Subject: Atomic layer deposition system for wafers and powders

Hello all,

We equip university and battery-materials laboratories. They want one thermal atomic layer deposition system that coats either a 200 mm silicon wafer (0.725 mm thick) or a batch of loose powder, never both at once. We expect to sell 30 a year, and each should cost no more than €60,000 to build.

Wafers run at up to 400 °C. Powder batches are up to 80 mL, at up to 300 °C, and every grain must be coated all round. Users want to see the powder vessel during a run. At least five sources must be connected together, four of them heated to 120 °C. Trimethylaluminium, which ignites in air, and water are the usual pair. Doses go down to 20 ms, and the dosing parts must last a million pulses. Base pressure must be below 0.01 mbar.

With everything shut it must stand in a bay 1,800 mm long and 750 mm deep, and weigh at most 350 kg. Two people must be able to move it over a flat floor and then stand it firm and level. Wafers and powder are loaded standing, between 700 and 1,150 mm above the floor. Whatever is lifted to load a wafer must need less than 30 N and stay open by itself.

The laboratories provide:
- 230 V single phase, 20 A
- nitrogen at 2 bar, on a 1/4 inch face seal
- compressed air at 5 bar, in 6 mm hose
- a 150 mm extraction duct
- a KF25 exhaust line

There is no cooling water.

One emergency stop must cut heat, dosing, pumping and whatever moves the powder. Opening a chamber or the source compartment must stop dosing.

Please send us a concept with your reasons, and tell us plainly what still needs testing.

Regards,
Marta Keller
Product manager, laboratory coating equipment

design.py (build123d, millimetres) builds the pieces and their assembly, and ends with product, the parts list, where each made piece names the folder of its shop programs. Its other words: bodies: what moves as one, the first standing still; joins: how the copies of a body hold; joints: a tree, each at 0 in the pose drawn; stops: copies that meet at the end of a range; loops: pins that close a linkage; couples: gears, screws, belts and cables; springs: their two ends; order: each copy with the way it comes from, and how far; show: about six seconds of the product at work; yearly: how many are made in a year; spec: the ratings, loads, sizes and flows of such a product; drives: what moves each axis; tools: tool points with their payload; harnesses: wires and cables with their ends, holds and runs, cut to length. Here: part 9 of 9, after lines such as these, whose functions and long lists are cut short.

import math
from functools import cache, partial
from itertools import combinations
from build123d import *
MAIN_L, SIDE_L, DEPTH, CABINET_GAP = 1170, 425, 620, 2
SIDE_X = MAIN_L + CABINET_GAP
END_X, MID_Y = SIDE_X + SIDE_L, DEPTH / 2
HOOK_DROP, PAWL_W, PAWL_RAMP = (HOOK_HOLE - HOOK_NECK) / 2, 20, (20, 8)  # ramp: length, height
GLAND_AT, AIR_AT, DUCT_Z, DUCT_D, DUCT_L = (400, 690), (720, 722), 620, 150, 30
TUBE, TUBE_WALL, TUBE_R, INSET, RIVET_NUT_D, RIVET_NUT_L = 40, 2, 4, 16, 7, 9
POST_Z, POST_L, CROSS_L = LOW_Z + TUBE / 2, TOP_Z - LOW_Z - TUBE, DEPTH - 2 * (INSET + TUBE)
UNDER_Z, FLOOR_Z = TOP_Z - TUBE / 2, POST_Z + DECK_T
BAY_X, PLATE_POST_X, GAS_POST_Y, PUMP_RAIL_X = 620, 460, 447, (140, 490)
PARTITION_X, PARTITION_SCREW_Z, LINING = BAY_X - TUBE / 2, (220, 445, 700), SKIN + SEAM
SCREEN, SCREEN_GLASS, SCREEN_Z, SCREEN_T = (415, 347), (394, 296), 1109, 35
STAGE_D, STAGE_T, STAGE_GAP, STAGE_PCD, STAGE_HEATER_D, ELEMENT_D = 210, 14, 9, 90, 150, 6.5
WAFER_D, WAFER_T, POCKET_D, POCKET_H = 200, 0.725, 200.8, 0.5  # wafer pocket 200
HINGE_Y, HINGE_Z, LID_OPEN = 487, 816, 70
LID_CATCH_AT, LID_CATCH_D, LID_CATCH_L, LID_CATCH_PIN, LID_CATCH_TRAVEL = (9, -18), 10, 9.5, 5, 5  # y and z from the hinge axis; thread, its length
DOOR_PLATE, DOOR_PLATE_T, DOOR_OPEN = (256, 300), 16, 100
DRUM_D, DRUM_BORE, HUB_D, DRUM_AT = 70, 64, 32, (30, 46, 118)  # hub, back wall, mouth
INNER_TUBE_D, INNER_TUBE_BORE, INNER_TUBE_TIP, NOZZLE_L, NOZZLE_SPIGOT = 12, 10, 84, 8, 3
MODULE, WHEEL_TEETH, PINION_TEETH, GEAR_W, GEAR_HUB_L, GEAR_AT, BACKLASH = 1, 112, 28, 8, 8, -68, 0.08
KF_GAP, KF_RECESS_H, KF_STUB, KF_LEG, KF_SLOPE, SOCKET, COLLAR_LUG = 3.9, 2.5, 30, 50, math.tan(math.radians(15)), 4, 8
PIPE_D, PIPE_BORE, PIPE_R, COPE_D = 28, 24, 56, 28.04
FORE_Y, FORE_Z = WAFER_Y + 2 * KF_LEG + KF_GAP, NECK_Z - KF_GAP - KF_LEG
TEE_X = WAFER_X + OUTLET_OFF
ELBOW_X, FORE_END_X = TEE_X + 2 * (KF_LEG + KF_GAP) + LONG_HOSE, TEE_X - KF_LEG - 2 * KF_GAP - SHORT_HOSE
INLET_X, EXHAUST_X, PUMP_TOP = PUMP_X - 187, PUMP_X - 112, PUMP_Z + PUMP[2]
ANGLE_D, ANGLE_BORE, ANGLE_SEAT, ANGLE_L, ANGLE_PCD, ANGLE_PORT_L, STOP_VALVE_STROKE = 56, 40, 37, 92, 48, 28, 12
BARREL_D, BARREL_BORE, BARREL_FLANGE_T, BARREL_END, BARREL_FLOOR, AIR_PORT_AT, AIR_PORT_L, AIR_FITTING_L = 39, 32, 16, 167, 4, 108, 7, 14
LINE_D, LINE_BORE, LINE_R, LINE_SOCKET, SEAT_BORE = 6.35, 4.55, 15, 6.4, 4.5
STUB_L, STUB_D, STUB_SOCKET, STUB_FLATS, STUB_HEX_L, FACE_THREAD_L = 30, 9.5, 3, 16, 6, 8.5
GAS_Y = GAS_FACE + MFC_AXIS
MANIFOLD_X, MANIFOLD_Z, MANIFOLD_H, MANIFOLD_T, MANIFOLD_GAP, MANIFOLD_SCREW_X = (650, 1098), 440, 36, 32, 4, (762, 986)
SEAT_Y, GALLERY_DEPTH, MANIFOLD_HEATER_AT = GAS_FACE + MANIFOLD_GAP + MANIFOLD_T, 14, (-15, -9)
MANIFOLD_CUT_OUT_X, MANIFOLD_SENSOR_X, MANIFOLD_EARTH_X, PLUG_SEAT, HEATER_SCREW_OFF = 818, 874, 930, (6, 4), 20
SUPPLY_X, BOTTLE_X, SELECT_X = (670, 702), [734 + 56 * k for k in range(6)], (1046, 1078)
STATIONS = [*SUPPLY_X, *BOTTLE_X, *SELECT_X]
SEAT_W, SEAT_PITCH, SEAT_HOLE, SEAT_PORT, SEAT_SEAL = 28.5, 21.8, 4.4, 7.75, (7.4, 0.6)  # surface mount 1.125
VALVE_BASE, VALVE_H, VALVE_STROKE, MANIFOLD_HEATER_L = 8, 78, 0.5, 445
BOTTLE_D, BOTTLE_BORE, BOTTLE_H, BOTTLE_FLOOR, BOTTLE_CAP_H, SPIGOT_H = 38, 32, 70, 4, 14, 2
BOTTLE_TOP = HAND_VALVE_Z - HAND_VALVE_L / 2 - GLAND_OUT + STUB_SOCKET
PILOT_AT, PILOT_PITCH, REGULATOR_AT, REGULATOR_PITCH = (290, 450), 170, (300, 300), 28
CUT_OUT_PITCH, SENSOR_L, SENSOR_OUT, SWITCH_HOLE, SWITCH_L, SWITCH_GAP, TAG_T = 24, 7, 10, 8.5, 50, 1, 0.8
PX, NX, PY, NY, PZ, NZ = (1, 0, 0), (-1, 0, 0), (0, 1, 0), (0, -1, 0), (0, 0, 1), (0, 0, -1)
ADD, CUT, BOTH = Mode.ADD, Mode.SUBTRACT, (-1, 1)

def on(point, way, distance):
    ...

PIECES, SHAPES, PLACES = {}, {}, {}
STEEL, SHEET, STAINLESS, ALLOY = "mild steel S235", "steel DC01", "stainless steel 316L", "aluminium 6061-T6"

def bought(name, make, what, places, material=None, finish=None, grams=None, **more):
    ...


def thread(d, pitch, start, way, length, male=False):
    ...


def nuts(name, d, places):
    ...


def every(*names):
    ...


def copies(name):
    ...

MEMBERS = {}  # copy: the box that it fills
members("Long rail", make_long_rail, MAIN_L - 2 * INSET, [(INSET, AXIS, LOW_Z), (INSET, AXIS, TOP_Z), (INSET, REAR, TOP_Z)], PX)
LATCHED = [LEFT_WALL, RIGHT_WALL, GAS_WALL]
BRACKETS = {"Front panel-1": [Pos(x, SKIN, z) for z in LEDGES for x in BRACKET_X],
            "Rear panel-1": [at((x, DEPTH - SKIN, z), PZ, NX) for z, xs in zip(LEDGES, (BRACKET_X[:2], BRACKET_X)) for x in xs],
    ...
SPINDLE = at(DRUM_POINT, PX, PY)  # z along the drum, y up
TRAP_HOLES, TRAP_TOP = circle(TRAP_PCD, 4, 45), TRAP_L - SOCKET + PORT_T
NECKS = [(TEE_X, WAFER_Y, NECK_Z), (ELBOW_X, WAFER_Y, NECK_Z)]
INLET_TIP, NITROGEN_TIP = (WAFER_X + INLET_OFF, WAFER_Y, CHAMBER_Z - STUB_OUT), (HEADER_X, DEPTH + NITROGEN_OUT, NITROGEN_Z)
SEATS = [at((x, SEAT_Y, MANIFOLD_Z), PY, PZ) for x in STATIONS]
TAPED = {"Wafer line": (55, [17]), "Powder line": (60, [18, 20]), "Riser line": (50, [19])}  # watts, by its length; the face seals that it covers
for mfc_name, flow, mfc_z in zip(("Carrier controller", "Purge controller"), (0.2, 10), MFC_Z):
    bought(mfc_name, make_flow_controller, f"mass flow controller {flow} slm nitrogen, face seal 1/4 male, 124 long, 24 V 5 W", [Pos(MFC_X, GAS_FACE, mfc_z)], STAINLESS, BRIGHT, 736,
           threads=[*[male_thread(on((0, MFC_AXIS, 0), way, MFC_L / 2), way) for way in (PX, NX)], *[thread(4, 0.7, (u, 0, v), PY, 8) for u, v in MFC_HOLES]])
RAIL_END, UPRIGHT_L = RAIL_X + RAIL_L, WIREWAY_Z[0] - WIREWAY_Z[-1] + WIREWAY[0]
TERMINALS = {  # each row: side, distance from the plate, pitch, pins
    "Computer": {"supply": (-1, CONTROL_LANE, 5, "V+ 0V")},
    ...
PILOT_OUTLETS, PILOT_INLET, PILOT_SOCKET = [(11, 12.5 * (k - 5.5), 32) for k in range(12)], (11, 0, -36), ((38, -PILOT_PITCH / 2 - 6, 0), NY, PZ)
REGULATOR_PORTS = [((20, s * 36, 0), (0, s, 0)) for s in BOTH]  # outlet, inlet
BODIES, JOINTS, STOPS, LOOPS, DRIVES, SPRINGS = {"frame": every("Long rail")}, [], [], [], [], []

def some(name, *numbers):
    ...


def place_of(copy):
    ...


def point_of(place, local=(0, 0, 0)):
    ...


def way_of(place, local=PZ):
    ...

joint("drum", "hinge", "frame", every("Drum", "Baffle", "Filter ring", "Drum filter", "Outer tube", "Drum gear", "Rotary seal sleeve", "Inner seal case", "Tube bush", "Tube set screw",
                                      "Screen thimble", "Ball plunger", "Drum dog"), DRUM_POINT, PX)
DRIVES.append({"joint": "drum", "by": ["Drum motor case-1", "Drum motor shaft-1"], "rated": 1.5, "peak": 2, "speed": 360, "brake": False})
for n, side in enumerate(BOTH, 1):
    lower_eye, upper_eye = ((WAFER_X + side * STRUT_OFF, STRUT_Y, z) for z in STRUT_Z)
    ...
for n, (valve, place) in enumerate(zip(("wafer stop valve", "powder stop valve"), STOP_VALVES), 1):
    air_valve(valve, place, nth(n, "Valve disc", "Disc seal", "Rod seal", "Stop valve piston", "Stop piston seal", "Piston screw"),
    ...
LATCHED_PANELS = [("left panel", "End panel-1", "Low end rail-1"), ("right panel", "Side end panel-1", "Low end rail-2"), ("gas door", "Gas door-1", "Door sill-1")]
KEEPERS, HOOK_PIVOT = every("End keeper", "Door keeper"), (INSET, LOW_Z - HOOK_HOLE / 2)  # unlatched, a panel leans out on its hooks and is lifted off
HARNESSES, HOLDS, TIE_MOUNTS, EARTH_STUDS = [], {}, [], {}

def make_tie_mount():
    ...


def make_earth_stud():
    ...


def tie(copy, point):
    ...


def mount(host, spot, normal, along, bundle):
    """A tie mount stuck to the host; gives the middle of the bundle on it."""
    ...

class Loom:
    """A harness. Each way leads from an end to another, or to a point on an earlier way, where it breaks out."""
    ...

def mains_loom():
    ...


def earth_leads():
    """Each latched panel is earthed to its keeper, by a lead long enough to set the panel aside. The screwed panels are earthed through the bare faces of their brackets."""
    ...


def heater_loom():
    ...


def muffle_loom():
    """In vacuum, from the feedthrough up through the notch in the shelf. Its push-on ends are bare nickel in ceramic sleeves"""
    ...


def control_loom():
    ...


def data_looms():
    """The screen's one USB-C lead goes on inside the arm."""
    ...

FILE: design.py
def air_looms():
    supply, feed = Loom("Air supply", "@rear panel", 35, True), Loom("Pilot air", "Riser line tape-1", 35, True)
    post_x, post_y, ports = BAY_X + TUBE / 2, GAS_POST_Y - TUBE / 2, [Vector(point_of(PLACES["Pilot bank"][0], p)) for p in PILOT_OUTLETS]
    supply.way(supply.end("inlet", "Air inlet-1", "fitting", (0, 0, -10), NZ), dict(y=575), dict(x=post_x + 10, z=700), *[mount("Bay post-3", (post_x, 575, z), PX, PZ, 6) for z in (650, 545, 440, 335)], dict(z=REGULATOR_AT[1]),
               mount("Bay post-2", (post_x, GAS_POST_Y, REGULATOR_AT[1]), PX, PY, 6), dict(y=415), dict(x=BAY_X, y=365), supply.end("regulator", "Air regulator-1", "fitting", *REGULATOR_PORTS[1]))
    supply.cable("PU hose 6x4", 6, "inlet", "regulator")
    feed.way(feed.end("regulator", "Air regulator-1", "fitting", *REGULATOR_PORTS[0]), dict(x=PARTITION_X + 8, y=225), mount("Partition-1", (PARTITION_X, 225, 340), PX, PZ, 6), dict(z=380),
             dict(x=ports[0].X, y=PILOT_AT[0]), feed.end("bank", "Pilot bank-1", "fitting", PILOT_INLET, NZ))
    feed.cable("PU hose 6x4", 6, "regulator", "bank")

    def hose(loom, k, copy, point, out):
        """PTFE, as the valves are hot."""
        loom.cable("PTFE hose 4x2.5", 4, loom.end(f"V{k + 1}", "Pilot bank-1", "fitting", PILOT_OUTLETS[k], PZ), loom.end(copy, copy, "fitting", point, out))
        return f"V{k + 1}", copy

    wafer, powder, valves = (Loom(name, "Riser line tape-1", 22, True) for name in ("Wafer stop hose", "Powder stop hose", "Valve hoses"))
    (start, finish), (far_start, far_finish) = (hose(loom, k, f"Air fitting-{k + 1}", (0, 0, AIR_FITTING_L), PZ) for k, loom in enumerate((wafer, powder)))
    port_z = wafer.tips[finish].Z
    wafer.way(start, dict(z=port_z), dict(x=TEE_X), finish)
    powder.way(far_start, dict(z=570), dict(x=790), dict(x=850, y=FORE_Y - 19, z=FORE_Z), *[tie("Long bellows-1", (x, FORE_Y - 19, FORE_Z)) for x in (900, 1050, 1200)], dict(x=1250, y=FORE_Y - 30), dict(x=1290, y=215, z=port_z),
               dict(x=ELBOW_X), far_finish)
    hoses = [hose(valves, k, copy, (0, 0, 0), PZ) for k, copy in enumerate(every("Hose collet"), 2)]
    gather_z, run_z, run_y, loop_y = 530, 405, 555, SEAT_Y + VALVE_H + 20
    valves.way(hoses[0][0], dict(z=gather_z), dict(y=post_y - 13), mount("Bay post-2", (ports[0].X, post_y, 490), NY, PZ, 16), dict(z=470), dict(x=post_x + 13, y=385, z=run_z),
               mount("Bay post-2", (post_x, GAS_POST_Y, run_z), PX, PY, 16), dict(y=run_y), dict(x=STATIONS[-1]), dict(y=loop_y), dict(z=MANIFOLD_Z), hoses[-1][1])
    for (start, _), port in zip(hoses[1:], ports[3:]):
        valves.way(start, dict(z=gather_z), dict(y=port.Y + 28))
    valves.way(hoses[0][1], dict(y=loop_y), dict(z=run_z), dict(y=run_y), dict(x=post_x + 13, y=run_y - 40), dict(y=run_y - 55))
    for (_, finish), x in zip(hoses[1:-1], STATIONS[1:]):
        valves.way(finish, dict(y=loop_y), dict(z=run_z), dict(y=run_y), dict(x=x - 18))
    for loom in (supply, feed, wafer, powder, valves):
        loom.finish()


for lay in (mains_loom, heater_loom, muffle_loom, control_loom, data_looms, air_looms, earth_leads):
    lay()
bought("Tie mount", make_tie_mount, "self-adhesive cable tie mount 20 x 20, 105 C", [place for _, place in TIE_MOUNTS], "PA6", "white plastic", 1)
bought("Earth stud", make_earth_stud, "welding earth stud M5 x 10 with contact flange", PLACES["Earth stud"], STEEL, "copper", 4, threads=[thread(5, 0.8, (0, 0, 3), PZ, 10, True)])
nuts("Earth nut", 5, [place * Pos(0, 0, 3 + TAG_T) for place in PLACES["Earth stud"]])


# ================================================================ joins and order of assembly
# Thread locker goes on the poppets, on the set screws outside the vacuum, and on the screws of pump, drum motor, pawls, hinges and castors.
JOINS = []


def join(kind, host, parts):
    JOINS.extend([part, host, kind] for part in parts)


def put(parts, way=None, travel=0, **more):
    return [{"put": [parts] if isinstance(parts, str) else list(parts), **({"from": list(way), "travel": travel} if way else {}), **more}]


def lead(parts, *moves):
    return put(parts, path=[list(move) for move in moves])


def group(name, *steps):
    return [{"group": name, "steps": sum(steps, [])}]


def fit(parts, travel, local=PZ):
    """Copies that each come in along an axis of their own: one step for each way."""
    ways = {}
    for copy in [parts] if isinstance(parts, str) else parts:
        ways.setdefault(tuple(way_of(place_of(copy), local)), []).append(copy)
    return sum((put(same, way, travel) for way, same in ways.items()), [])


def singly(parts, travel, local=PZ):
    return sum((fit(copy, travel, local) for copy in parts), [])


def fasten(kind, host, parts, travel=40, local=PZ):
    join(kind, host, parts)
    return fit(parts, travel, local)


def weld(host, parts, travel=40, local=PZ):
    return fasten("weld", host, parts, travel, local)


def weld_from(host, part, way, travel=40):
    join("weld", host, [part])
    return put(part, way, travel)


def pairs(kind, hosts, parts, travel=40, local=PZ):
    JOINS.extend([part, host, kind] for part, host in zip(parts, hosts))
    return fit(parts, travel, local)


def meet(a, b):
    laps = sorted(min(p[1], q[1]) - max(p[0], q[0]) for p, q in zip(a, b))
    return laps[0] == 0 and laps[1] > 0


def frame_steps(xs, bearers, floor):
    """One frame, welded from the bearers up."""
    tubes = {copy: box for copy, box in MEMBERS.items() if xs[0] < box[0][0] < xs[1]}
    JOINS.extend([a, b, "weld"] for a, b in combinations(tubes, 2) if meet(tubes[a], tubes[b]))
    low = [copy for copy, box in tubes.items() if box[2][1] == POST_Z]
    posts = [copy for copy, box in tubes.items() if box[2][0] == POST_Z]
    top = [copy for copy, box in tubes.items() if box[2][0] == UNDER_Z]
    for rail in low[:2]:
        join("weld", rail, [*bearers, floor])
    return sum([put(low[0]), put(bearers, NZ, 30), *[put(copy, PZ, 60) for copy in low[1:]], put(floor, PZ, 30), put(posts, PZ, 30), *[put(copy, PZ, 60) for copy in top]], [])


def rivet_nuts(xs):
    spots = {nut: point_of(place_of(nut)) for nut in every("Rivet nut")}
    spots = {nut: point for nut, point in spots.items() if xs[0] < point[0] < xs[1]}
    JOINS.extend([nut, tube, "crimp"] for nut, point in spots.items() for tube, box in MEMBERS.items() if all(low < v < high for v, (low, high) in zip(point, box)))
    return singly(spots, 12)


def kf_ring(*numbers, size=25, local=PZ):
    return fit(some(f"KF{size} ring", *numbers) + some(f"KF{size} seal", *numbers), 10, local)


def kf_clamp(number, a, b, size=25, room=(23, 23)):
    halves = [f"KF{size} clamp-{number}", f"KF{size} clamp cap-{number}"]
    for flange in (a, b):
        join("clamp", flange, halves)
    return fit(halves[0], room[0], PX) + fit(halves[1], room[1], PX) + singly(some(f"KF{size} clamp screw", 2 * number - 1, 2 * number), room[1])


def glands(hosts, *numbers):
    """Glands welded on with their nuts, and a gasket laid into each."""
    JOINS.extend([gland, host, "weld"] for gland, host in zip(some("Gland", *numbers), hosts))
    return fit(some("Gland", *numbers) + some("Gland nut", *numbers), 10) + fit(some("Face gasket", *numbers), 15)


def with_screws(name, travel=20):
    return fit(every(name), travel) + fit(every(f"{name} screw"), travel)


def nutted(name, n=1):
    """A switch goes through its wall from behind with one nut on it; the other follows from the front."""
    title = f"{name.lower()} {n}"
    return group(title, put(f"{name}-{n}"), fit(f"{name} nut-{2 * n}", 40)) + put(f"@{title}", way_of(PLACES[name][n - 1], NZ), 30) + fit(f"{name} nut-{2 * n - 1}", 30)


def panel_group(name, sheet, caps=(), *more):
    first = PLACES["Panel bracket"].index(BRACKETS[sheet][0])
    numbers = range(first + 1, first + 1 + len(BRACKETS[sheet]))
    PANEL_SCREWS[name] = fit(some("Panel screw", *numbers), 14)
    return group(name, put(sheet), weld(sheet, some("Corner cap", *caps)), weld(sheet, some("Panel bracket", *numbers), 90, PY), *more)


def latched_panel(k):
    """The panel is hooked into its rail and swung onto its pins, and its pawls are set against the keeper from inside."""
    (body, sheet, _), wall, numbers = LATCHED_PANELS[k], LATCHED[k], (2 * k + 1, 2 * k + 2)
    join("snap", sheet, some("Latch housing", *numbers))
    steps = group(body, put(sheet), weld(sheet, some("Panel pin", *numbers) + some("Panel hook", *numbers)), fit(some("Latch housing", *numbers) + some("Latch slide", *numbers), 50, NY),
                  fasten("glue", sheet, every("Panel magnet")[k:k + 1]), wiring_points(sheet))
    steps += put(f"@{body}", turn={"at": point_of(wall, (0, *HOOK_PIVOT)), "axis": way_of(wall, PX), "angle": 3}, path=[[0, 0, HOOK_DROP - 0.2], way_of(wall, (0, -80, 0))])
    for n, s in zip(numbers, BOTH):
        moves = [way_of(wall, move) for move in ((0, 45, 0), (0, 0, 45), (50 * s, 0, 0))] if k else [(10.5, 0, 0), (0, 44, 0), (380, 0, 0), (0, 0, -140)]
        steps += lead(f"Latch pawl-{n}", *moves) + lead(f"Pawl screw-{n}", *moves)
    return steps


def wrap_on(name, way):
    return PANEL_SCREWS[name] + put(f"@{name}", way, 120)


def wiring_points(*hosts):
    """Earth studs are shot onto these, and tie mounts stuck on."""
    steps = [weld(host, some("Earth stud", n), 15) + fit(f"Earth nut-{n}", 12) for n, host in enumerate(EARTH_STUDS, 1) if host in hosts]
    return sum(steps + [fasten("glue", host, some("Tie mount", n), 15) for n, (host, _) in enumerate(TIE_MOUNTS, 1) if host in hosts], [])


PANEL_SCREWS, SIX = {}, range(1, len(BOTTLE_X) + 1)
join("weld", "End keeper-1", ["Plate post-1", "Post-1"])
join("weld", "End keeper-2", some("Post", 7, 8))
join("weld", "Chamber plate-1", some("Cross rail", 5, 6))
join("weld", "Arm pad-1", ["Cross rail-7", "Long rail-3"])
FRAME_STEPS = [
    frame_steps((0, MAIN_L), some("Castor bearer", 1, 2), "Main floor-1"), put(every("Gas rail"), PY, 60), put("End keeper-1", NX, 30), put("Chamber plate-1", NZ, 30),
    put("Arm pad-1", PZ, 30), wiring_points("End keeper-1"), rivet_nuts((0, MAIN_L)), nutted("Panel switch", 1),
    group("side frame", frame_steps((SIDE_X, END_X), some("Castor bearer", 3, 4), "Side floor-1"), put("End keeper-2", PX, 30), wiring_points("End keeper-2"), rivet_nuts((SIDE_X, END_X)),
          nutted("Panel switch", 2)),
    panel_group("main link panel", "Link panel-1"), put("@main link panel", PX, 80), PANEL_SCREWS["main link panel"], put(every("Tie spacer"), PX, 60),
    panel_group("side link panel", "Link panel-2"), put("@side link panel", PX, 80), put("@side frame", PX, 100), PANEL_SCREWS["side link panel"],
    singly(every("Tie bolt"), 150), singly(some("Tie nut", 1, 3), 130), singly(some("Tie nut", 2, 4), 60),
    put(every("Castor plate", "Castor fork", "Castor wheel", "Castor foot", "Castor pad"), NZ, 30), fit(every("Castor bolt"), 12), wiring_points(*MEMBERS, "Main floor-1", "Chamber plate-1")]

ELECTRIC_STEPS = [
    put("Partition-1", PY, DEPTH), fit(every("Partition screw"), 14), singly(every("Pilot bank", "Air regulator"), 50, PX), fit(every("Air unit screw"), 14), wiring_points("Partition-1"),
    group("electrical plate", put("Mounting plate-1"), put(every("DIN rail", "Short DIN rail", "Wireway", "Upright wireway"), PY, 80), fit(every("Rail screw"), 80),
          *[fasten("snap", rail, [unit for unit in units if place_of(unit).position.Z == place_of(rail).position.Z], 130, PY)
            for units in (every(*TERMINALS), every("End stop")) for rail in every("DIN rail", "Short DIN rail")],
          fit(every("Board standoff"), 20), fit("Interface board-1", 40), fit(every("Board screw"), 40)),
    lead("@electrical plate", (0, 10, 0), (40, 0, 0), (0, DEPTH, 0)), singly(every("Plate screw"), 14), *[fasten("snap", "Partition-1", [copy], 15) for copy in every("Partition grommet")],
    put("Transformer-1", PY, 150), fit(every("Transformer bolt"), 20), fit(every("Transformer nut"), 20), with_screws("Extraction switch"), fit(every("Extraction switch nut"), 20)]

VALVE_STEPS = [
    group("valve pistons", put(every("Valve piston")), fit(every("Piston seal") + every("Stem seal")[len(SEATS):], 30), fit(every("Stem seal")[:len(SEATS)], 25, NZ)),
    group("actuators", put(every("Bonnet")), put("@valve pistons", PY, 50), fit(every("Diaphragm")[len(SEATS):], 10, NZ), fit(every("Diaphragm")[:len(SEATS)], 10, NZ),
          fit(every("Poppet"), 10, NZ)),
    group("gas valves", put(every("Gas valve body")), pairs("snap", every("Gas valve body"), every("Valve seat")), put("@actuators", PY, 20), fit(every("Valve spring"), 25), fit(every("Valve cap"), 25),
          pairs("press", every("Valve cap"), every("Hose collet"))),
    group("valve inserts", put(every("Valve disc")), fit(every("Rod bellows"), 75), pairs("weld", every("Rod bellows"), every("Rod guide")),  # its other end is welded to the disc
          fit(every("Rod seal"), 35), pairs("press", every("Rod guide"), every("Rod bush")), fit(every("Guide seal", "Disc seal"), 60, NZ),
          fit(every("Cylinder seal"), 25), pairs("glue", every("Valve disc"), every("Stop valve piston"), 25),  # retaining compound seals the rod, and locks the screw
          *[fit(every(name), 25) for name in ("Stop piston seal", "Piston screw")]),
    group("stop valves", put(every("Stop valve body")), pairs("weld", every("Stop valve body") * 2, some("Weld flange", 9, 10) + every("Valve port")), put("@valve inserts", NZ, 60),
          *[fit(every(name), 70) for name in ("Stop valve spring", "Air cylinder", "Cylinder screw")], fit(every("Air fitting"), 10))]

GAS_STEPS = [
    group("bottles", put(every("Bottle")), pairs("weld", every("Bottle"), every("Bottle cap")), glands(every("Bottle cap"), *[6 + n for n in SIX]),
          put(every("Hand valve body", "Hand valve knob"), PZ, 30)),
    group("header", put("Header-1"), glands(["Header-1"] * 2, 15, 16), weld("Header-1", ["Nitrogen line-1"]), weld("Nitrogen line-1", ["Nitrogen inlet-1"])),
    group("gas panel", put("Manifold-1"), weld("Manifold-1", every("Gallery plug"), 30, NZ), glands(["Manifold-1"] * 6, *SIX), weld("Manifold-1", ["Purge line-1", "Male stub-4"]),
          weld("Manifold-1", ["Carrier line-1", "Wafer line-1"]), glands(["Carrier line-1", "Purge line-1", "Wafer line-1"], 13, 14, 17),
          fit(every("Manifold heater"), MANIFOLD_HEATER_L + 10, NZ), fit(every("Manifold set screw", "Manifold sensor", "Manifold earth screw"), 12), with_screws("Manifold cut-out"),
          fit(every("Port gasket"), 20), put("@gas valves", PY, 20), *[fit(every("Gas valve screw")[k::4], 16) for k in range(4)],
          put(every("Carrier controller", "Purge controller"), PX, 30), put("@header", PX, 30),
          put(every("Manifold spacer"), NY, 20), put("Gas panel-1", NY, 20), fit(every("Manifold screw", "Controller screw"), 20), fasten("snap", "Gas panel-1", ["Gas panel grommet-1"]),
          wiring_points("Gas panel-1")),
    put("@gas panel", PY, 400), fit(every("Gas panel screw"), 14),
    group("powder line", put("Powder line-1"), glands(["Powder line-1"] * 2, 18, 20)), lead("@powder line", (0, 0, 14), (0, 86, 0), (-145, 0, 0), (0, 260, 0))]

join("weld", "Wafer chamber-1", ["Wafer neck-1"])
join("weld", "Main deck-1", some("Deck bracket", 1, 2, 3, 4))
join("weld", "Side deck-1", some("Deck bracket", 5, 6, 7, 8))
WAFER_STEPS = [
    group("wafer neck", put("Wafer neck-1"), weld("Wafer neck-1", ["Weld flange-1", "Gauge flange-1"])),
    group("stage", put("Stage-1"), *[fit(every(name), 70, NZ) for name in ("Stage heater", "Heater plate", "Stage sensor")], fit(every("Heater plate screw"), 12)),
    group("wafer chamber", put("Wafer chamber-1"), put("@wafer neck", NZ, 20), weld("Wafer chamber-1", ["Weld flange-3", "Male stub-1"]), fit(every("Stage spacer"), 40),
          put("@stage", PZ, 40), fit(every("Stage screw"), 50), fit("Lid seal-1", 20), fasten("clamp", "Wafer chamber-1", ["Wall heater-1"], 60),
          with_screws("Wall cut-out"), fit(every("Wall sensor", "Wall earth screw"), 20)),
    fit(every("Chamber spacer"), 60), put("@wafer chamber", PZ, 200), fit(every("Chamber screw"), 30),
    group("main deck", put("Main deck-1"), put(some("Deck bracket", 1, 2, 3, 4), NZ, 20), fasten("snap", "Main deck-1", ["Lid grommet-1"]), nutted("Lid switch")), put("@main deck", PZ, 60),
    group("side deck", put("Side deck-1"), put(some("Deck bracket", 5, 6, 7, 8), NZ, 20), wiring_points("Side deck-1")), put("@side deck", PZ, 60),
    *[lead(screw, way_of(place_of(screw), (0, 0, 11)), (0, 0, -40)) for screw in every("Deck screw")],
    fit(every("Hinge bracket"), 60), put(every("Spring anchor"), NZ, 5), fit(every("Bracket screw"), 35), fasten("rests", "Stage-1", ["Wafer-1"]),
    group("lid cover", put("Lid cover-1"), fit("Lid handle-1", 20), fit(every("Lid handle screw"), 60)),
    group("lid", put("Lid-1"), fasten("glue", "Lid-1", ["Lid heater-1"]), fit(every("Lid washer"), 20), fit(every("Lid arm"), 40), pairs("press", every("Lid arm"), every("Hinge bush"), 20), fit(every("Lid screw"), 30),
          with_screws("Lid clip"), fit("Lid earth screw-1", 20), put("@lid cover", PZ, 60), fit(every("Lock washer"), 40), fit(every("Lid cover screw"), 40),
          put(some("Strut spacer", 3, 4), NZ, 40), put(every("Strut tube", "Strut rod"), NZ, 40), singly(some("Strut pin", 3, 4), 25)),
    put("@lid", PZ, 160), fasten("press", "Hinge bracket-1", ["Hinge pin-1"], 40, NZ), fasten("press", "Hinge bracket-2", ["Hinge pin-2"]),
    singly(some("Strut spacer", 1, 2), 30, NX), singly(some("Strut pin", 1, 2), 25),
    put("Hinge cover-1", PZ, 60), fit(every("Hinge cover screw"), 14), put(every("Lid catch body", "Lid catch pin"), PX, 40)]

join("weld", "Port flange-1", ["Powder neck-1"])
join("press", "Outer tube-1", every("Inner seal case"))
join("press", "Inner tube-1", every("Inner seal sleeve"))  # its rings grip the tube
join("weld", "Feed line-1", every("Nozzle"))
POWDER_STEPS = [
    group("pump port", put("Port flange-1"), put("Powder neck-1", NZ, 20), weld("Powder neck-1", ["Weld flange-2", "Gauge flange-2"]), put("Port seal-1", PZ, 10)),
    group("lead port", put("Port flange-2"), weld("Port flange-2", ["Weld flange-4"]), put("Port seal-2", PZ, 10)),
    group("shelf", put("Muffle-1"), fasten("press", "Muffle-1", every("Muffle heater"), 70), fit(every("Muffle sensor"), 12), fit(every("Insulator")[2:], 10),
          put("Heat shield-1", PZ, 90), fit(every("Shield screw"), 14), put(some("Insulator", 1, 2), NZ, 10), put("Shelf-1", NZ, 20), fit(every("Muffle screw"), 30)),
    group("drum", put("Drum-1"), weld("Drum-1", every("Baffle"), 80), fit("Screen thimble-1", 80), fit("Drum filter-1", 20), fit("Filter ring-1", 20)),
    group("outer tube", put("Outer tube-1"), fit(every("Inner seal case", "Inner seal sleeve"), 20, NZ), fasten("press", "Outer tube-1", ["Tube bush-1"], 20), fit("Drum gear-1", 130), fit("Tube set screw-1", 15)),
    group("drum motor", put("Motor plate-1"), put(every("Drum motor case", "Drum motor shaft"), PX, 30), fit(every("Motor screw"), 50), fit("Pinion-1", 25, NZ), fit("Pinion set screw-1", 15)),
    group("riser", put("Riser line-1"), weld("Riser line-1", ["Male stub-2"]), glands(["Riser line-1"], 19)),
    group("inner tube", put("Feed block-1"), weld("Feed block-1", ["Inner tube-1"]), weld("Inner tube-1", ["Nozzle-1"])),
    group("feed", put("Feed line-1"), weld("Feed line-1", ["Male stub-3"]), fasten("press", "Feed line-1", ["Feed heater-1"], 180), put("@inner tube", PX, 180), put("@riser", PX, 20)),
    group("collar", put("Collar rim-1"), weld_from("Collar rim-1", "Collar plate-1", NY), weld_from("Collar rim-1", "Collar back-1", PY), nutted("Door switch")),
    group("reactor", put("Powder chamber-1"), put(["@pump port", "@lead port"], NZ, 20), fit(every("Port screw"), 20), with_screws("Reactor cut-out"), fit("Reactor earth screw-1", 20),
          wiring_points("Powder chamber-1"), fit(every("Shelf post"), 12), put("@shelf", NY, 200), *[lead(screw, (0, 0, 60), (0, -200, 0)) for screw in every("Shelf screw")],
          fit("Rotary flange seal-1", 10, NZ), put(every("Rotary seal housing", "Rotary seal sleeve"), NX, 20), fit(every("Rotary seal screw"), 50),
          put(every("Motor pillar"), NX, 20), put("@drum motor", NX, 60), fit(every("Motor pillar screw"), 70),
          put("@outer tube", NX, 140), fit("Tube set screw-2", 15), put(every("Feed pillar"), NX, 20), put("@feed", NX, 190), fit(every("Feed screw"), 110),
          kf_ring(4), put("Lead feedthrough-2", NZ, 40), kf_clamp(4, "Weld flange-4", "Lead feedthrough-2"),
          put(every("Chamber leg"), NZ, 20), lead("Plinth-1", (0, 0, -5), (-40, 0, 0), (0, 0, -170)), fit(every("Leg screw"), 70), put("@collar", NY, 80), fit(every("Collar screw"), 20)),
    lead("@reactor", (40, 0, 0), (0, 0, 180)), singly(every("Plinth bolt"), 55),
    fit("Drum dog-1", 15), lead("@drum", (85, 0, 0), (0, -200, 0)), fit("Ball plunger-1", 15),
    fasten("press", "Powder chamber-1", ["Door seal-1"], 20, NY),  # it is stretched on
    group("door cover", put("Door face-1"), weld_from("Door face-1", "Door rim-1", PY), weld("Door face-1", every("Door post"), 60, NZ), weld("Door face-1", ["Switch dog-1"]),
          fasten("glue", "Door face-1", ["Guard pane-1"], 60, NZ), fit("Door handle-1", 20), fit(every("Door handle screw"), 60)),
    *[group(f"hinge block {n}", put(f"Hinge block-{n}"), fasten("press", f"Hinge block-{n}", [f"Door pin-{n}", f"Door stop pin-{n}"], 20)) for n in (1, 2)],
    group("door", put("Door plate-1"), fasten("glue", "Door plate-1", every("Door magnet")), put("Window seal-1", NY, 10), fit("Window glass-1", 20), fit("Window pad-1", 20), fit("Window frame-1", 30),
          fit(every("Window screw"), 50), put(every("Hinge leaf"), NY, 60), fit(every("Leaf screw"), 40), put("@hinge block 1", NZ, 20), put("@hinge block 2", PZ, 20),
          put("@door cover", NY, 60), fit(every("Door post screw"), 30)),
    put("@door", NY, 60), *[lead(screw, (0, 60, 0), (-70, 0, 0)) for screw in every("Block screw")]]

VACUUM_STEPS = [
    kf_ring(1, 2, 3), put("@stop valves", NZ, 30), put("Lead feedthrough-1", NZ, 30),
    kf_clamp(1, "Weld flange-1", "Weld flange-9"), kf_clamp(2, "Weld flange-2", "Weld flange-10"), kf_clamp(3, "Weld flange-3", "Lead feedthrough-1"), kf_ring(5, 6),
    group("cross line", put("Foreline tee-1"), kf_ring(7), put("Long bellows-1", PX, 20), kf_clamp(7, "Foreline tee-1", "Long bellows-1"),
          kf_ring(8, local=NZ), put("Foreline elbow-1", PX, 20), kf_clamp(8, "Foreline elbow-1", "Long bellows-1")),
    lead("@cross line", (0, 4, 0), (950, 0, 0)), kf_clamp(5, "Valve port-1", "Foreline tee-1", room=(23, 170)), kf_clamp(6, "Valve port-2", "Foreline elbow-1"),
    kf_ring(9), put("Short bellows-1", NX, 120), kf_clamp(9, "Foreline tee-1", "Short bellows-1"), kf_ring(10),
    put("Pump tray-1", NX, BAY_X), fit(every("Pump mount"), 40), fit(every("Mount nut"), 20),
    group("trap lid", put("Trap lid-1"), put("Trap cartridge-1", NZ, 10)),
    group("foreline", put("Trap floor-1"), weld("Trap floor-1", ["Weld flange-6", "Trap can-1"]), weld("Trap can-1", ["Foreline-1"]), weld("Trap can-1", ["Trap rim-1"]),
          weld("Foreline-1", ["Weld flange-5", "Gauge flange-3"]), singly(every("Cartridge seal", "Trap seal"), TRAP_TOP + 10), put("@trap lid", PZ, TRAP_TOP + 10), fit(every("Trap screw"), 25)),
    group("pump", put("Pump-1"), kf_ring(11, 12), put("Mist filter-1", PZ, 20), kf_clamp(12, "Pump-1", "Mist filter-1"), put("@foreline", PZ, 130), kf_clamp(11, "Pump-1", "Weld flange-6"), kf_ring(13)),
    put("@pump", NX, BAY_X), *[lead(bolt, (0, 0, 40), (0, 10 * s, 0), (-BAY_X, 0, 0)) for bolt, s in zip(every("Pump bolt"), BOTH * 2)],
    kf_clamp(10, "Weld flange-5", "Short bellows-1", room=(75, 23)),
    group("exhaust", put("Exhaust pipe-1"), weld("Exhaust pipe-1", some("Weld flange", 7, 8)), weld_from("Exhaust pipe-1", "Exhaust stay-1", NZ),
          kf_ring(14, local=NZ), put("Exhaust hose-1", PZ, 20), kf_clamp(14, "Weld flange-7", "Exhaust hose-1")),
    lead("@exhaust", (0, -4, 0), (-250, 0, 0)), lead(every("Stay screw"), (0, 0, 18), (0, 55, 0)), fit(every("Stay nut"), 14), kf_clamp(13, "Mist filter-1", "Exhaust hose-1", room=(23, 55)),
    kf_ring(1, 2, 3, size=16), fit(every("Chamber gauge", "Foreline gauge"), 20, NZ),
    *[kf_clamp(n, f"Gauge flange-{n}", gauge, 16, (40, 40)) for n, gauge in enumerate(every("Chamber gauge", "Foreline gauge"), 1)],
    lead("Drip tray-1", (0, 0, 5), (0, 200, 0)), lead("@bottles", (0, 0, -20), (0, 200, 0)), put(every("Bottle jacket"), in_place="wound"), *[put(f"{line} tape-1", in_place="wound") for line in TAPED]]
JOINS.extend([f"{line} tape-1", f"{line}-1", "linked"] for line in TAPED)
JOINS.extend([jacket, bottle, "clamp"] for jacket, bottle in zip(every("Bottle jacket"), every("Bottle")[1:]))
join("rests", "Main floor-1", every("Drip tray"))

SKIN_STEPS = [
    group("hood", put("Hood-1"), weld_from("Hood-1", "Hood back-1", PY), weld("Hood back-1", every("Hood spacer"), 160, NZ)), put("@hood", PY, 180), fit(every("Hood screw"), 30),
    put("Control plate-1", PZ, 20), put("Stop guard-1", PZ, 20), put(every("Stop body", "Stop head", "Button body", "Off button", "On button"), PZ, 70), singly(every("Stop nut", "Button nut"), 50),
    fasten("snap", "Main deck-1", ["Grommet-1"]),
    put(every("Arm base", "Lower arm", "Arm cable cover", "Arm elbow", "Upper link", "Lower link", "Arm head", "Arm wrist", "Arm plate"), PZ, 30), fit(every("Arm bolt"), 60),
    fit(every("Pan stop screw", "Tilt stop screw"), 14),
    put(every("Screen case", "Screen face"), NY, 30), fit(every("Screen screw"), 12),
    panel_group("front panel", "Front panel-1", (1, 2)),
    panel_group("rear panel", "Rear panel-1", (3, 4), weld("Rear panel-1", every("Keeper spacer")), weld_from("Keeper spacer-1", "Door keeper-1", NY, 80), fasten("press", "Rear panel-1", every("Clinch nut")), nutted("Gas door switch"),
                fasten("snap", "Rear panel-1", ["Filter fan-1"], 90, PY), fit(every("Mains gland", "Air inlet"), 20), fit(every("Mains gland nut", "Air inlet nut"), 12),
                fit(every("Main switch body", "Main switch shaft"), 80, NZ), fit("Main switch plate-1", 30), fit(every("Main switch screw"), 20), fasten("press", "Main switch shaft-1", ["Main switch knob-1"]),
                wiring_points("Rear panel-1", "Door keeper-1")),
    panel_group("side front panel", "Side front panel-1", (5, 6)),
    panel_group("side rear panel", "Side rear panel-1", (7, 8), weld("Side rear panel-1", ["Duct collar-1"])),
    wrap_on("rear panel", PY), fit("Nitrogen inlet nut-1", 30),
    lead("Wireway lid-1", (0, 10, 0), (0, 0, 22), (-RAIL_END, 0, 0)), lead(every("Wireway lid")[1:], (0, 10, 0), (-RAIL_END, 0, 0)),
    *[lead(lid, (0, 10, 0), (0, 0, 380 - place_of(lid).position.Z), (0, DEPTH, 0)) for lid in every("Upright wireway lid")],
    wrap_on("side rear panel", PY), *map(latched_panel, range(len(LATCHED))), wrap_on("front panel", NY), wrap_on("side front panel", NY),
    put("Rear cover-1", PY, 20), fit(every("Rear cover screw"), 14)]
join("weld", "Keeper spacer-2", ["Door keeper-1"])
join("snap", "Upright wireway-1", every("Upright wireway lid"))
JOINS.extend([lid, duct, "snap"] for lid, duct in zip(every("Wireway lid"), every("Wireway")))


AIR_VALVES = {drive["joint"]: 0 for drive in DRIVES[1:]}  # all shut
WAFER_OPEN = {"carrier valve": VALVE_STROKE, "wafer valve": VALVE_STROKE, "wafer stop valve": STOP_VALVE_STROKE}
POWDER_OPEN = {"carrier valve": VALVE_STROKE, "powder valve": VALVE_STROKE, "powder stop valve": STOP_VALVE_STROKE}
PUMP_INLET, GALLERY = (INLET_X, FORE_Y, PUMP_TOP - 10), (MANIFOLD_SENSOR_X, SEAT_Y - GALLERY_DEPTH, MANIFOLD_Z + SEAT_PORT)
UNDER_VACUUM = every("Wafer chamber", "Lid", "Powder chamber", "Door plate", "Window glass", "Wafer neck", "Powder neck", "Stop valve body", "Foreline", "Trap can", "Trap lid")


def mate(copy, name, local=(0, 0, 0), out=PZ):
    return [copy, name, point_of(place_of(copy), local), way_of(place_of(copy), out)]


def flow(medium, bar, start, end, bore, valve, stroke):
    return {"of": medium, "bar": bar, "in": list(start), "out": list(end), "open": {valve: stroke}, "shut": {valve: 0}, "bore": bore}


if __name__ == "__main__":
    assembly = Compound(children=[
        *copies("Long rail"),  # Long rail
        *copies("Door sill"),  # Door sill
        *copies("Short rail"),  # Short rail
        *copies("Cross rail"),  # Cross rail
        *copies("Top end rail"),  # Top end rail
        *copies("Low end rail"),  # Low end rail
        *copies("Top link rail"),  # Top link rail
        *copies("Low link rail"),  # Low link rail
        *copies("Plinth rail"),  # Plinth rail
        *copies("Gas rail"),  # Gas rail
        *copies("Post"),  # Post
        *copies("Plate post"),  # Plate post
        *copies("Bay post"),  # Bay post
        *copies("Castor bearer"),  # Castor bearer
        *copies("Main floor"),  # Main floor
        *copies("Side floor"),  # Side floor
        *copies("Arm pad"),  # Arm pad
        *copies("End keeper"),  # End keeper
        *copies("Door keeper"),  # Door keeper
        *copies("Keeper spacer"),  # Keeper spacer
        *copies("Gas door switch"),  # Gas door switch
        *copies("Gas door switch nut"),  # Gas door switch nut
        *copies("Panel switch"),  # Panel switch
        *copies("Panel switch nut"),  # Panel switch nut
        *copies("Panel magnet"),  # Panel magnet
        *copies("Tie spacer"),  # Tie spacer
        *copies("Tie bolt"),  # Tie bolt
        *copies("Tie nut"),  # Tie nut
        *copies("Castor plate"),  # Castor plate
        *copies("Castor fork"),  # Castor fork
        *copies("Castor wheel"),  # Castor wheel
        *copies("Castor foot"),  # Castor foot
        *copies("Castor pad"),  # Castor pad
        *copies("Castor bolt"),  # Castor bolt
        *copies("Front panel"),  # Front panel
        *copies("Rear panel"),  # Rear panel
        *copies("Side front panel"),  # Side front panel
        *copies("Side rear panel"),  # Side rear panel
        *copies("Corner cap"),  # Corner cap
        *copies("Duct collar"),  # Duct collar
        *copies("End panel"),  # End panel
        *copies("Side end panel"),  # Side end panel
        *copies("Gas door"),  # Gas door
        *copies("Link panel"),  # Link panel
        *copies("Rear cover"),  # Rear cover
        *copies("Panel bracket"),  # Panel bracket
        *copies("Panel pin"),  # Panel pin
        *copies("Panel hook"),  # Panel hook
        *copies("Main deck"),  # Main deck
        *copies("Side deck"),  # Side deck
        *copies("Deck bracket"),  # Deck bracket
        *copies("Partition"),  # Partition
        *copies("Latch housing"),  # Latch housing
        *copies("Latch slide"),  # Latch slide
        *copies("Latch pawl"),  # Latch pawl
        *copies("Pawl screw"),  # Pawl screw
        *copies("Panel screw"),  # Panel screw
        *copies("Deck screw"),  # Deck screw
        *copies("Partition screw"),  # Partition screw
        *copies("Rear cover screw"),  # Rear cover screw
        *copies("Clinch nut"),  # Clinch nut
        *copies("Control plate"),  # Control plate
        *copies("Grommet"),  # Grommet
        *copies("Stop guard"),  # Stop guard
        *copies("Stop body"),  # Stop body
        *copies("Stop head"),  # Stop head
        *copies("Stop nut"),  # Stop nut
        *copies("Button body"),  # Button body
        *copies("Off button"),  # Off button
        *copies("On button"),  # On button
        *copies("Button nut"),  # Button nut
        *copies("Arm base"),  # Arm base
        *copies("Lower arm"),  # Lower arm
        *copies("Arm cable cover"),  # Arm cable cover
        *copies("Arm elbow"),  # Arm elbow
        *copies("Upper link"),  # Upper link
        *copies("Lower link"),  # Lower link
        *copies("Arm head"),  # Arm head
        *copies("Arm wrist"),  # Arm wrist
        *copies("Arm plate"),  # Arm plate
        *copies("Screen case"),  # Screen case
        *copies("Screen face"),  # Screen face
        *copies("Pan stop screw"),  # Pan stop screw
        *copies("Tilt stop screw"),  # Tilt stop screw
        *copies("Screen screw"),  # Screen screw
        *copies("Arm bolt"),  # Arm bolt
        *copies("Chamber plate"),  # Chamber plate
        *copies("Wafer chamber"),  # Wafer chamber
        *copies("Chamber spacer"),  # Chamber spacer
        *copies("Stage"),  # Stage
        *copies("Stage spacer"),  # Stage spacer
        *copies("Heater plate"),  # Heater plate
        *copies("Stage heater"),  # Stage heater
        *copies("Stage sensor"),  # Stage sensor
        *copies("Wall sensor"),  # Wall sensor
        *copies("Wall cut-out"),  # Wall cut-out
        *copies("Wall cut-out screw"),  # Wall cut-out screw
        *copies("Wall earth screw"),  # Wall earth screw
        *copies("Wall heater"),  # Wall heater
        *copies("Wafer"),  # Wafer
        *copies("Lid seal"),  # Lid seal
        *copies("Chamber screw"),  # Chamber screw
        *copies("Stage screw"),  # Stage screw
        *copies("Heater plate screw"),  # Heater plate screw
        *copies("Lid"),  # Lid
        *copies("Lid arm"),  # Lid arm
        *copies("Hinge bracket"),  # Hinge bracket
        *copies("Spring anchor"),  # Spring anchor
        *copies("Lid cover"),  # Lid cover
        *copies("Hinge cover"),  # Hinge cover
        *copies("Lid handle"),  # Lid handle
        *copies("Lid heater"),  # Lid heater
        *copies("Lid earth screw"),  # Lid earth screw
        *copies("Lid clip"),  # Lid clip
        *copies("Lid clip screw"),  # Lid clip screw
        *copies("Lid grommet"),  # Lid grommet
        *copies("Lid switch"),  # Lid switch
        *copies("Lid switch nut"),  # Lid switch nut
        *copies("Hinge bush"),  # Hinge bush
        *copies("Hinge pin"),  # Hinge pin
        *copies("Strut tube"),  # Strut tube
        *copies("Strut rod"),  # Strut rod
        *copies("Strut pin"),  # Strut pin
        *copies("Strut spacer"),  # Strut spacer
        *copies("Lid screw"),  # Lid screw
        *copies("Lid washer"),  # Lid washer
        *copies("Lock washer"),  # Lock washer
        *copies("Lid cover screw"),  # Lid cover screw
        *copies("Lid handle screw"),  # Lid handle screw
        *copies("Bracket screw"),  # Bracket screw
        *copies("Hinge cover screw"),  # Hinge cover screw
        *copies("Lid catch body"),  # Lid catch body
        *copies("Lid catch pin"),  # Lid catch pin
        *copies("Powder chamber"),  # Powder chamber
        *copies("Plinth"),  # Plinth
        *copies("Chamber leg"),  # Chamber leg
        *copies("Collar plate"),  # Collar plate
        *copies("Collar rim"),  # Collar rim
        *copies("Collar back"),  # Collar back
        *copies("Hood"),  # Hood
        *copies("Hood back"),  # Hood back
        *copies("Hood spacer"),  # Hood spacer
        *copies("Shelf"),  # Shelf
        *copies("Shelf post"),  # Shelf post
        *copies("Port flange"),  # Port flange
        *copies("Door seal"),  # Door seal
        *copies("Port seal"),  # Port seal
        *copies("Port screw"),  # Port screw
        *copies("Leg screw"),  # Leg screw
        *copies("Plinth bolt"),  # Plinth bolt
        *copies("Collar screw"),  # Collar screw
        *copies("Hood screw"),  # Hood screw
        *copies("Shelf screw"),  # Shelf screw
        *copies("Muffle screw"),  # Muffle screw
        *copies("Reactor cut-out"),  # Reactor cut-out
        *copies("Reactor cut-out screw"),  # Reactor cut-out screw
        *copies("Reactor earth screw"),  # Reactor earth screw
        *copies("Door face"),  # Door face
        *copies("Door rim"),  # Door rim
        *copies("Door post"),  # Door post
        *copies("Switch dog"),  # Switch dog
        *copies("Door switch"),  # Door switch
        *copies("Door switch nut"),  # Door switch nut
        *copies("Door plate"),  # Door plate
        *copies("Window glass"),  # Window glass
        *copies("Window pad"),  # Window pad
        *copies("Window frame"),  # Window frame
        *copies("Guard pane"),  # Guard pane
        *copies("Hinge block"),  # Hinge block
        *copies("Hinge leaf"),  # Hinge leaf
        *copies("Door handle"),  # Door handle
        *copies("Door pin"),  # Door pin
        *copies("Door stop pin"),  # Door stop pin
        *copies("Door magnet"),  # Door magnet
        *copies("Window seal"),  # Window seal
        *copies("Window screw"),  # Window screw
        *copies("Door post screw"),  # Door post screw
        *copies("Door handle screw"),  # Door handle screw
        *copies("Leaf screw"),  # Leaf screw
        *copies("Block screw"),  # Block screw
        *copies("Drum"),  # Drum
        *copies("Baffle"),  # Baffle
        *copies("Filter ring"),  # Filter ring
        *copies("Outer tube"),  # Outer tube
        *copies("Inner tube"),  # Inner tube
        *copies("Nozzle"),  # Nozzle
        *copies("Feed block"),  # Feed block
        *copies("Feed pillar"),  # Feed pillar
        *copies("Muffle"),  # Muffle
        *copies("Heat shield"),  # Heat shield
        *copies("Insulator"),  # Insulator
        *copies("Shield screw"),  # Shield screw
        *copies("Drum gear"),  # Drum gear
        *copies("Pinion"),  # Pinion
        *copies("Motor plate"),  # Motor plate
        *copies("Motor pillar"),  # Motor pillar
        *copies("Drum motor case"),  # Drum motor case
        *copies("Drum motor shaft"),  # Drum motor shaft
        *copies("Rotary seal housing"),  # Rotary seal housing
        *copies("Rotary seal sleeve"),  # Rotary seal sleeve
        *copies("Inner seal case"),  # Inner seal case
        *copies("Inner seal sleeve"),  # Inner seal sleeve
        *copies("Tube bush"),  # Tube bush
        *copies("Drum filter"),  # Drum filter
        *copies("Screen thimble"),  # Screen thimble
        *copies("Ball plunger"),  # Ball plunger
        *copies("Drum dog"),  # Drum dog
        *copies("Feed heater"),  # Feed heater
        *copies("Muffle heater"),  # Muffle heater
        *copies("Muffle sensor"),  # Muffle sensor
        *copies("Rotary flange seal"),  # Rotary flange seal
        *copies("Rotary seal screw"),  # Rotary seal screw
        *copies("Motor screw"),  # Motor screw
        *copies("Motor pillar screw"),  # Motor pillar screw
        *copies("Feed screw"),  # Feed screw
        *copies("Tube set screw"),  # Tube set screw
        *copies("Pinion set screw"),  # Pinion set screw
        *copies("Weld flange"),  # Weld flange
        *copies("Gauge flange"),  # Gauge flange
        *copies("Wafer neck"),  # Wafer neck
        *copies("Powder neck"),  # Powder neck
        *copies("Foreline"),  # Foreline
        *copies("Trap can"),  # Trap can
        *copies("Trap floor"),  # Trap floor
        *copies("Trap rim"),  # Trap rim
        *copies("Trap lid"),  # Trap lid
        *copies("Trap cartridge"),  # Trap cartridge
        *copies("Cartridge seal"),  # Cartridge seal
        *copies("Trap seal"),  # Trap seal
        *copies("Trap screw"),  # Trap screw
        *copies("Exhaust pipe"),  # Exhaust pipe
        *copies("Exhaust stay"),  # Exhaust stay
        *copies("Pump tray"),  # Pump tray
        *copies("Pump mount"),  # Pump mount
        *copies("Pump"),  # Pump
        *copies("Mist filter"),  # Mist filter
        *copies("Foreline tee"),  # Foreline tee
        *copies("Foreline elbow"),  # Foreline elbow
        *copies("Long bellows"),  # Long bellows
        *copies("Short bellows"),  # Short bellows
        *copies("Exhaust hose"),  # Exhaust hose
        *copies("Chamber gauge"),  # Chamber gauge
        *copies("Foreline gauge"),  # Foreline gauge
        *copies("Lead feedthrough"),  # Lead feedthrough
        *copies("KF25 ring"),  # KF25 ring
        *copies("KF25 seal"),  # KF25 seal
        *copies("KF25 clamp"),  # KF25 clamp
        *copies("KF25 clamp cap"),  # KF25 clamp cap
        *copies("KF25 clamp screw"),  # KF25 clamp screw
        *copies("KF16 ring"),  # KF16 ring
        *copies("KF16 seal"),  # KF16 seal
        *copies("KF16 clamp"),  # KF16 clamp
        *copies("KF16 clamp cap"),  # KF16 clamp cap
        *copies("KF16 clamp screw"),  # KF16 clamp screw
        *copies("Pump bolt"),  # Pump bolt
        *copies("Mount nut"),  # Mount nut
        *copies("Stay screw"),  # Stay screw
        *copies("Stay nut"),  # Stay nut
        *copies("Gas panel"),  # Gas panel
        *copies("Manifold"),  # Manifold
        *copies("Gallery plug"),  # Gallery plug
        *copies("Header"),  # Header
        *copies("Male stub"),  # Male stub
        *copies("Nitrogen inlet"),  # Nitrogen inlet
        *copies("Nitrogen inlet nut"),  # Nitrogen inlet nut
        *copies("Carrier line"),  # Carrier line
        *copies("Purge line"),  # Purge line
        *copies("Nitrogen line"),  # Nitrogen line
        *copies("Wafer line"),  # Wafer line
        *copies("Powder line"),  # Powder line
        *copies("Riser line"),  # Riser line
        *copies("Feed line"),  # Feed line
        *copies("Wafer line tape"),  # Wafer line tape
        *copies("Powder line tape"),  # Powder line tape
        *copies("Riser line tape"),  # Riser line tape
        *copies("Bottle cap"),  # Bottle cap
        *copies("Bottle"),  # Bottle
        *copies("Bottle jacket"),  # Bottle jacket
        *copies("Drip tray"),  # Drip tray
        *copies("Gland"),  # Gland
        *copies("Gland nut"),  # Gland nut
        *copies("Face gasket"),  # Face gasket
        *copies("Port gasket"),  # Port gasket
        *copies("Hand valve body"),  # Hand valve body
        *copies("Hand valve knob"),  # Hand valve knob
        *copies("Carrier controller"),  # Carrier controller
        *copies("Purge controller"),  # Purge controller
        *copies("Manifold heater"),  # Manifold heater
        *copies("Manifold sensor"),  # Manifold sensor
        *copies("Manifold cut-out"),  # Manifold cut-out
        *copies("Manifold cut-out screw"),  # Manifold cut-out screw
        *copies("Manifold earth screw"),  # Manifold earth screw
        *copies("Manifold spacer"),  # Manifold spacer
        *copies("Manifold screw"),  # Manifold screw
        *copies("Manifold set screw"),  # Manifold set screw
        *copies("Gas valve screw"),  # Gas valve screw
        *copies("Controller screw"),  # Controller screw
        *copies("Gas panel screw"),  # Gas panel screw
        *copies("Stop valve body"),  # Stop valve body
        *copies("Valve port"),  # Valve port
        *copies("Valve disc"),  # Valve disc
        *copies("Rod bellows"),  # Rod bellows
        *copies("Rod guide"),  # Rod guide
        *copies("Stop valve piston"),  # Stop valve piston
        *copies("Stop valve spring"),  # Stop valve spring
        *copies("Air cylinder"),  # Air cylinder
        *copies("Rod bush"),  # Rod bush
        *copies("Air fitting"),  # Air fitting
        *copies("Disc seal"),  # Disc seal
        *copies("Rod seal"),  # Rod seal
        *copies("Guide seal"),  # Guide seal
        *copies("Cylinder seal"),  # Cylinder seal
        *copies("Stop piston seal"),  # Stop piston seal
        *copies("Piston screw"),  # Piston screw
        *copies("Cylinder screw"),  # Cylinder screw
        *copies("Gas valve body"),  # Gas valve body
        *copies("Valve seat"),  # Valve seat
        *copies("Poppet"),  # Poppet
        *copies("Diaphragm"),  # Diaphragm
        *copies("Bonnet"),  # Bonnet
        *copies("Valve piston"),  # Valve piston
        *copies("Valve spring"),  # Valve spring
        *copies("Valve cap"),  # Valve cap
        *copies("Hose collet"),  # Hose collet
        *copies("Stem seal"),  # Stem seal
        *copies("Piston seal"),  # Piston seal
        *copies("Mounting plate"),  # Mounting plate
        *copies("DIN rail"),  # DIN rail
        *copies("Short DIN rail"),  # Short DIN rail
        *copies("Wireway"),  # Wireway
        *copies("Wireway lid"),  # Wireway lid
        *copies("Upright wireway"),  # Upright wireway
        *copies("Upright wireway lid"),  # Upright wireway lid
        *copies("Computer"),  # Computer
        *copies("PLC"),  # PLC
        *copies("Output module"),  # Output module
        *copies("Analogue module"),  # Analogue module
        *copies("Thermocouple module"),  # Thermocouple module
        *copies("Stepper driver"),  # Stepper driver
        *copies("Safety relay"),  # Safety relay
        *copies("Power supply"),  # Power supply
        *copies("Breaker"),  # Breaker
        *copies("Earth block"),  # Earth block
        *copies("Neutral block"),  # Neutral block
        *copies("Contactor"),  # Contactor
        *copies("Heater relay"),  # Heater relay
        *copies("Temperature limiter"),  # Temperature limiter
        *copies("End stop"),  # End stop
        *copies("Interface board"),  # Interface board
        *copies("Board standoff"),  # Board standoff
        *copies("Board screw"),  # Board screw
        *copies("Partition grommet"),  # Partition grommet
        *copies("Gas panel grommet"),  # Gas panel grommet
        *copies("Pilot bank"),  # Pilot bank
        *copies("Air regulator"),  # Air regulator
        *copies("Filter fan"),  # Filter fan
        *copies("Transformer"),  # Transformer
        *copies("Transformer bolt"),  # Transformer bolt
        *copies("Transformer nut"),  # Transformer nut
        *copies("Extraction switch"),  # Extraction switch
        *copies("Extraction switch screw"),  # Extraction switch screw
        *copies("Extraction switch nut"),  # Extraction switch nut
        *copies("Main switch body"),  # Main switch body
        *copies("Main switch shaft"),  # Main switch shaft
        *copies("Main switch plate"),  # Main switch plate
        *copies("Main switch knob"),  # Main switch knob
        *copies("Mains gland"),  # Mains gland
        *copies("Mains gland nut"),  # Mains gland nut

        *copies("Air inlet"),  # Air inlet
        *copies("Air inlet nut"),  # Air inlet nut
        *copies("Plate screw"),  # Plate screw
        *copies("Rail screw"),  # Rail screw
        *copies("Air unit screw"),  # Air unit screw
        *copies("Main switch screw"),  # Main switch screw
        *copies("Rivet nut"),  # Rivet nut
        *copies("Tie mount"),  # Tie mount
        *copies("Earth stud"),  # Earth stud
        *copies("Earth nut"),  # Earth nut
    ])

product = {
    "name": "Thermal ALD system with wafer chamber and rotary powder reactor",
    "yearly": 30,

    "pieces": PIECES, "bodies": BODIES, "joins": JOINS, "joints": JOINTS, "stops": STOPS, "loops": LOOPS, "drives": DRIVES, "springs": SPRINGS,
    "couples": [{"follows": "drum motor", "drive": "drum", "ratio": -WHEEL_TEETH / PINION_TEETH, "between": ["Pinion-1", "Drum gear-1"]}],
    "tools": [{"on": "Drum-1", "at": point_of(SPINDLE, (0, -DRUM_BORE / 2, sum(DRUM_AT[1:]) / 2)), "payload_kg": 0.1}],
    # 230 V 20 A from the rear gland: pump 550 W on contactor 2 (Mains); heaters 2.9 kW on contactor 1 and twelve relays (Heaters, Muffle leads),
    # of which stage and muffle take 1.3 kW at 115 V, through the transformer and contactor 3.
    # Together they draw 3.7 kW of the 4 kW on the rating plate.
    # 24 V 7.5 A from the rail supply, fused on the board: computer, PLC, fan, drum motor on the stepper driver, twelve pilots on output module 1 (Control).
    # Gauges and flow controllers go to the analogue module, lid and door switches and both buttons to the PLC, the stop button and the panel switches to the safety relay,
    # and the extraction switch lies behind its first contact (Control).
    # Twelve type K sensors go to the thermocouple modules, two more to the limiter (Heaters). The screen takes 20 V 1.5 A from the computer (Screen lead, Screen jumper).
    # Air at 5 bar runs from the rear inlet through the regulator to the pilot bank, and by a hose to each valve.
    "harnesses": HARNESSES,
    "order": sum(FRAME_STEPS + ELECTRIC_STEPS + VALVE_STEPS + GAS_STEPS + WAFER_STEPS + POWDER_STEPS + VACUUM_STEPS + SKIN_STEPS, []),
    "show": [{"move": {"lid catch": LID_CATCH_TRAVEL}, "seconds": 0.2},
             {"move": {"lid": LID_OPEN, "door": DOOR_OPEN, "screen pan": 25, "arm lift": 10}, "seconds": 1.4},
             {"move": {"lid catch": 0}, "seconds": 0.3},  # it holds the lid
             {"move": {"lid catch": LID_CATCH_TRAVEL}, "seconds": 0.3},
             {"move": {"lid": 0, "door": 0, "screen pan": 0, "arm lift": 0}, "seconds": 1.4},
             {"move": {"lid catch": 0}, "seconds": 0.2},
             {"move": WAFER_OPEN, "seconds": 0.3},
             {"move": {"pulse valve 2": VALVE_STROKE}, "seconds": 0.1},  # precursor
             {"move": {"pulse valve 2": 0}, "seconds": 0.6},  # purge
             {"move": {"pulse valve 1": VALVE_STROKE}, "seconds": 0.1},  # water
             {"move": {**AIR_VALVES, **POWDER_OPEN}, "seconds": 0.3},
             {"move": {"drum": 360}, "seconds": 1.5, "steady": True}],
    "spec": {
        "size": [END_X, DEPTH + DUCT_L, SCREEN_Z + SCREEN[1] / 2],
        "grams": 280000,
        "volts": 230, "watts": 4000, "wafer": WAFER_D, "range_c": [20, 450], "rpm": 60, "mbar": 0.007, "bake_c": 150, "bar": 2,
        "meets": ["trimethylaluminium", "water vapour", "N2"],
        "vacuum": UNDER_VACUUM,
        "wetted": UNDER_VACUUM + every("Stage", "Lid seal", "Door seal", "Drum", "Inner tube", "Nozzle", "Feed line", "Manifold", "Bottle", "Gas valve body", "Valve seat", "Poppet", "Diaphragm", "Valve disc", "Rod bellows", *TAPED),
        "hot": {**dict.fromkeys(every("Stage heater", "Muffle heater"), 550), **dict.fromkeys(every("Wall heater", "Lid heater", "Manifold heater", "Feed heater", "Bottle jacket"), 150)},
        "mates": [mate("Weld flange-8", "KF25 flange"), mate("Weld flange-1", "KF25 flange"), mate("Weld flange-2", "KF25 flange"), mate("Weld flange-6", "KF25 flange"), mate("Valve port-1", "KF25 flange"),
                  mate("Gauge flange-1", "KF16 flange"), mate("Nitrogen inlet-1", "face seal 1/4 male"), mate("Male stub-1", "face seal 1/4 male"),
                  mate("Stage-1", "wafer pocket 200", (0, 0, STAGE_T - POCKET_H)), mate("Manifold-1", "surface mount 1.125 base", (BOTTLE_X[2], 0, 0), PY),
                  mate("Gas valve body-5", "surface mount 1.125 part", out=NZ)],
        "flows": [flow("nitrogen", 2, on(NITROGEN_TIP, NY, 3), GALLERY, SEAT_BORE, "carrier valve", VALVE_STROKE),
                  flow("water vapour", 1, (BOTTLE_X[0], GAS_Y, BOTTLE_TOP - BOTTLE_CAP_H), GALLERY, SEAT_BORE, "pulse valve 1", VALVE_STROKE),
                  flow("nitrogen", 1, GALLERY, on(INLET_TIP, PZ, STUB_L), SEAT_BORE, "wafer valve", VALVE_STROKE),
                  flow("nitrogen", 1, GALLERY, point_of(SPINDLE, (0, 0, INNER_TUBE_TIP - 2)), SEAT_BORE, "powder valve", VALVE_STROKE),
                  *[flow("vacuum", 1, on(neck_face, PZ, KF_STUB), PUMP_INLET, PIPE_BORE, valve, STOP_VALVE_STROKE) for neck_face, valve in zip(NECKS, AIR_VALVES)]],  # the trap's mesh lies in this bore
        "loads": [{"joint": "drum", "newton_metres": 2}, {"joint": "lid", "newtons": 50}, {"joint": "door", "newtons": 50}]}}
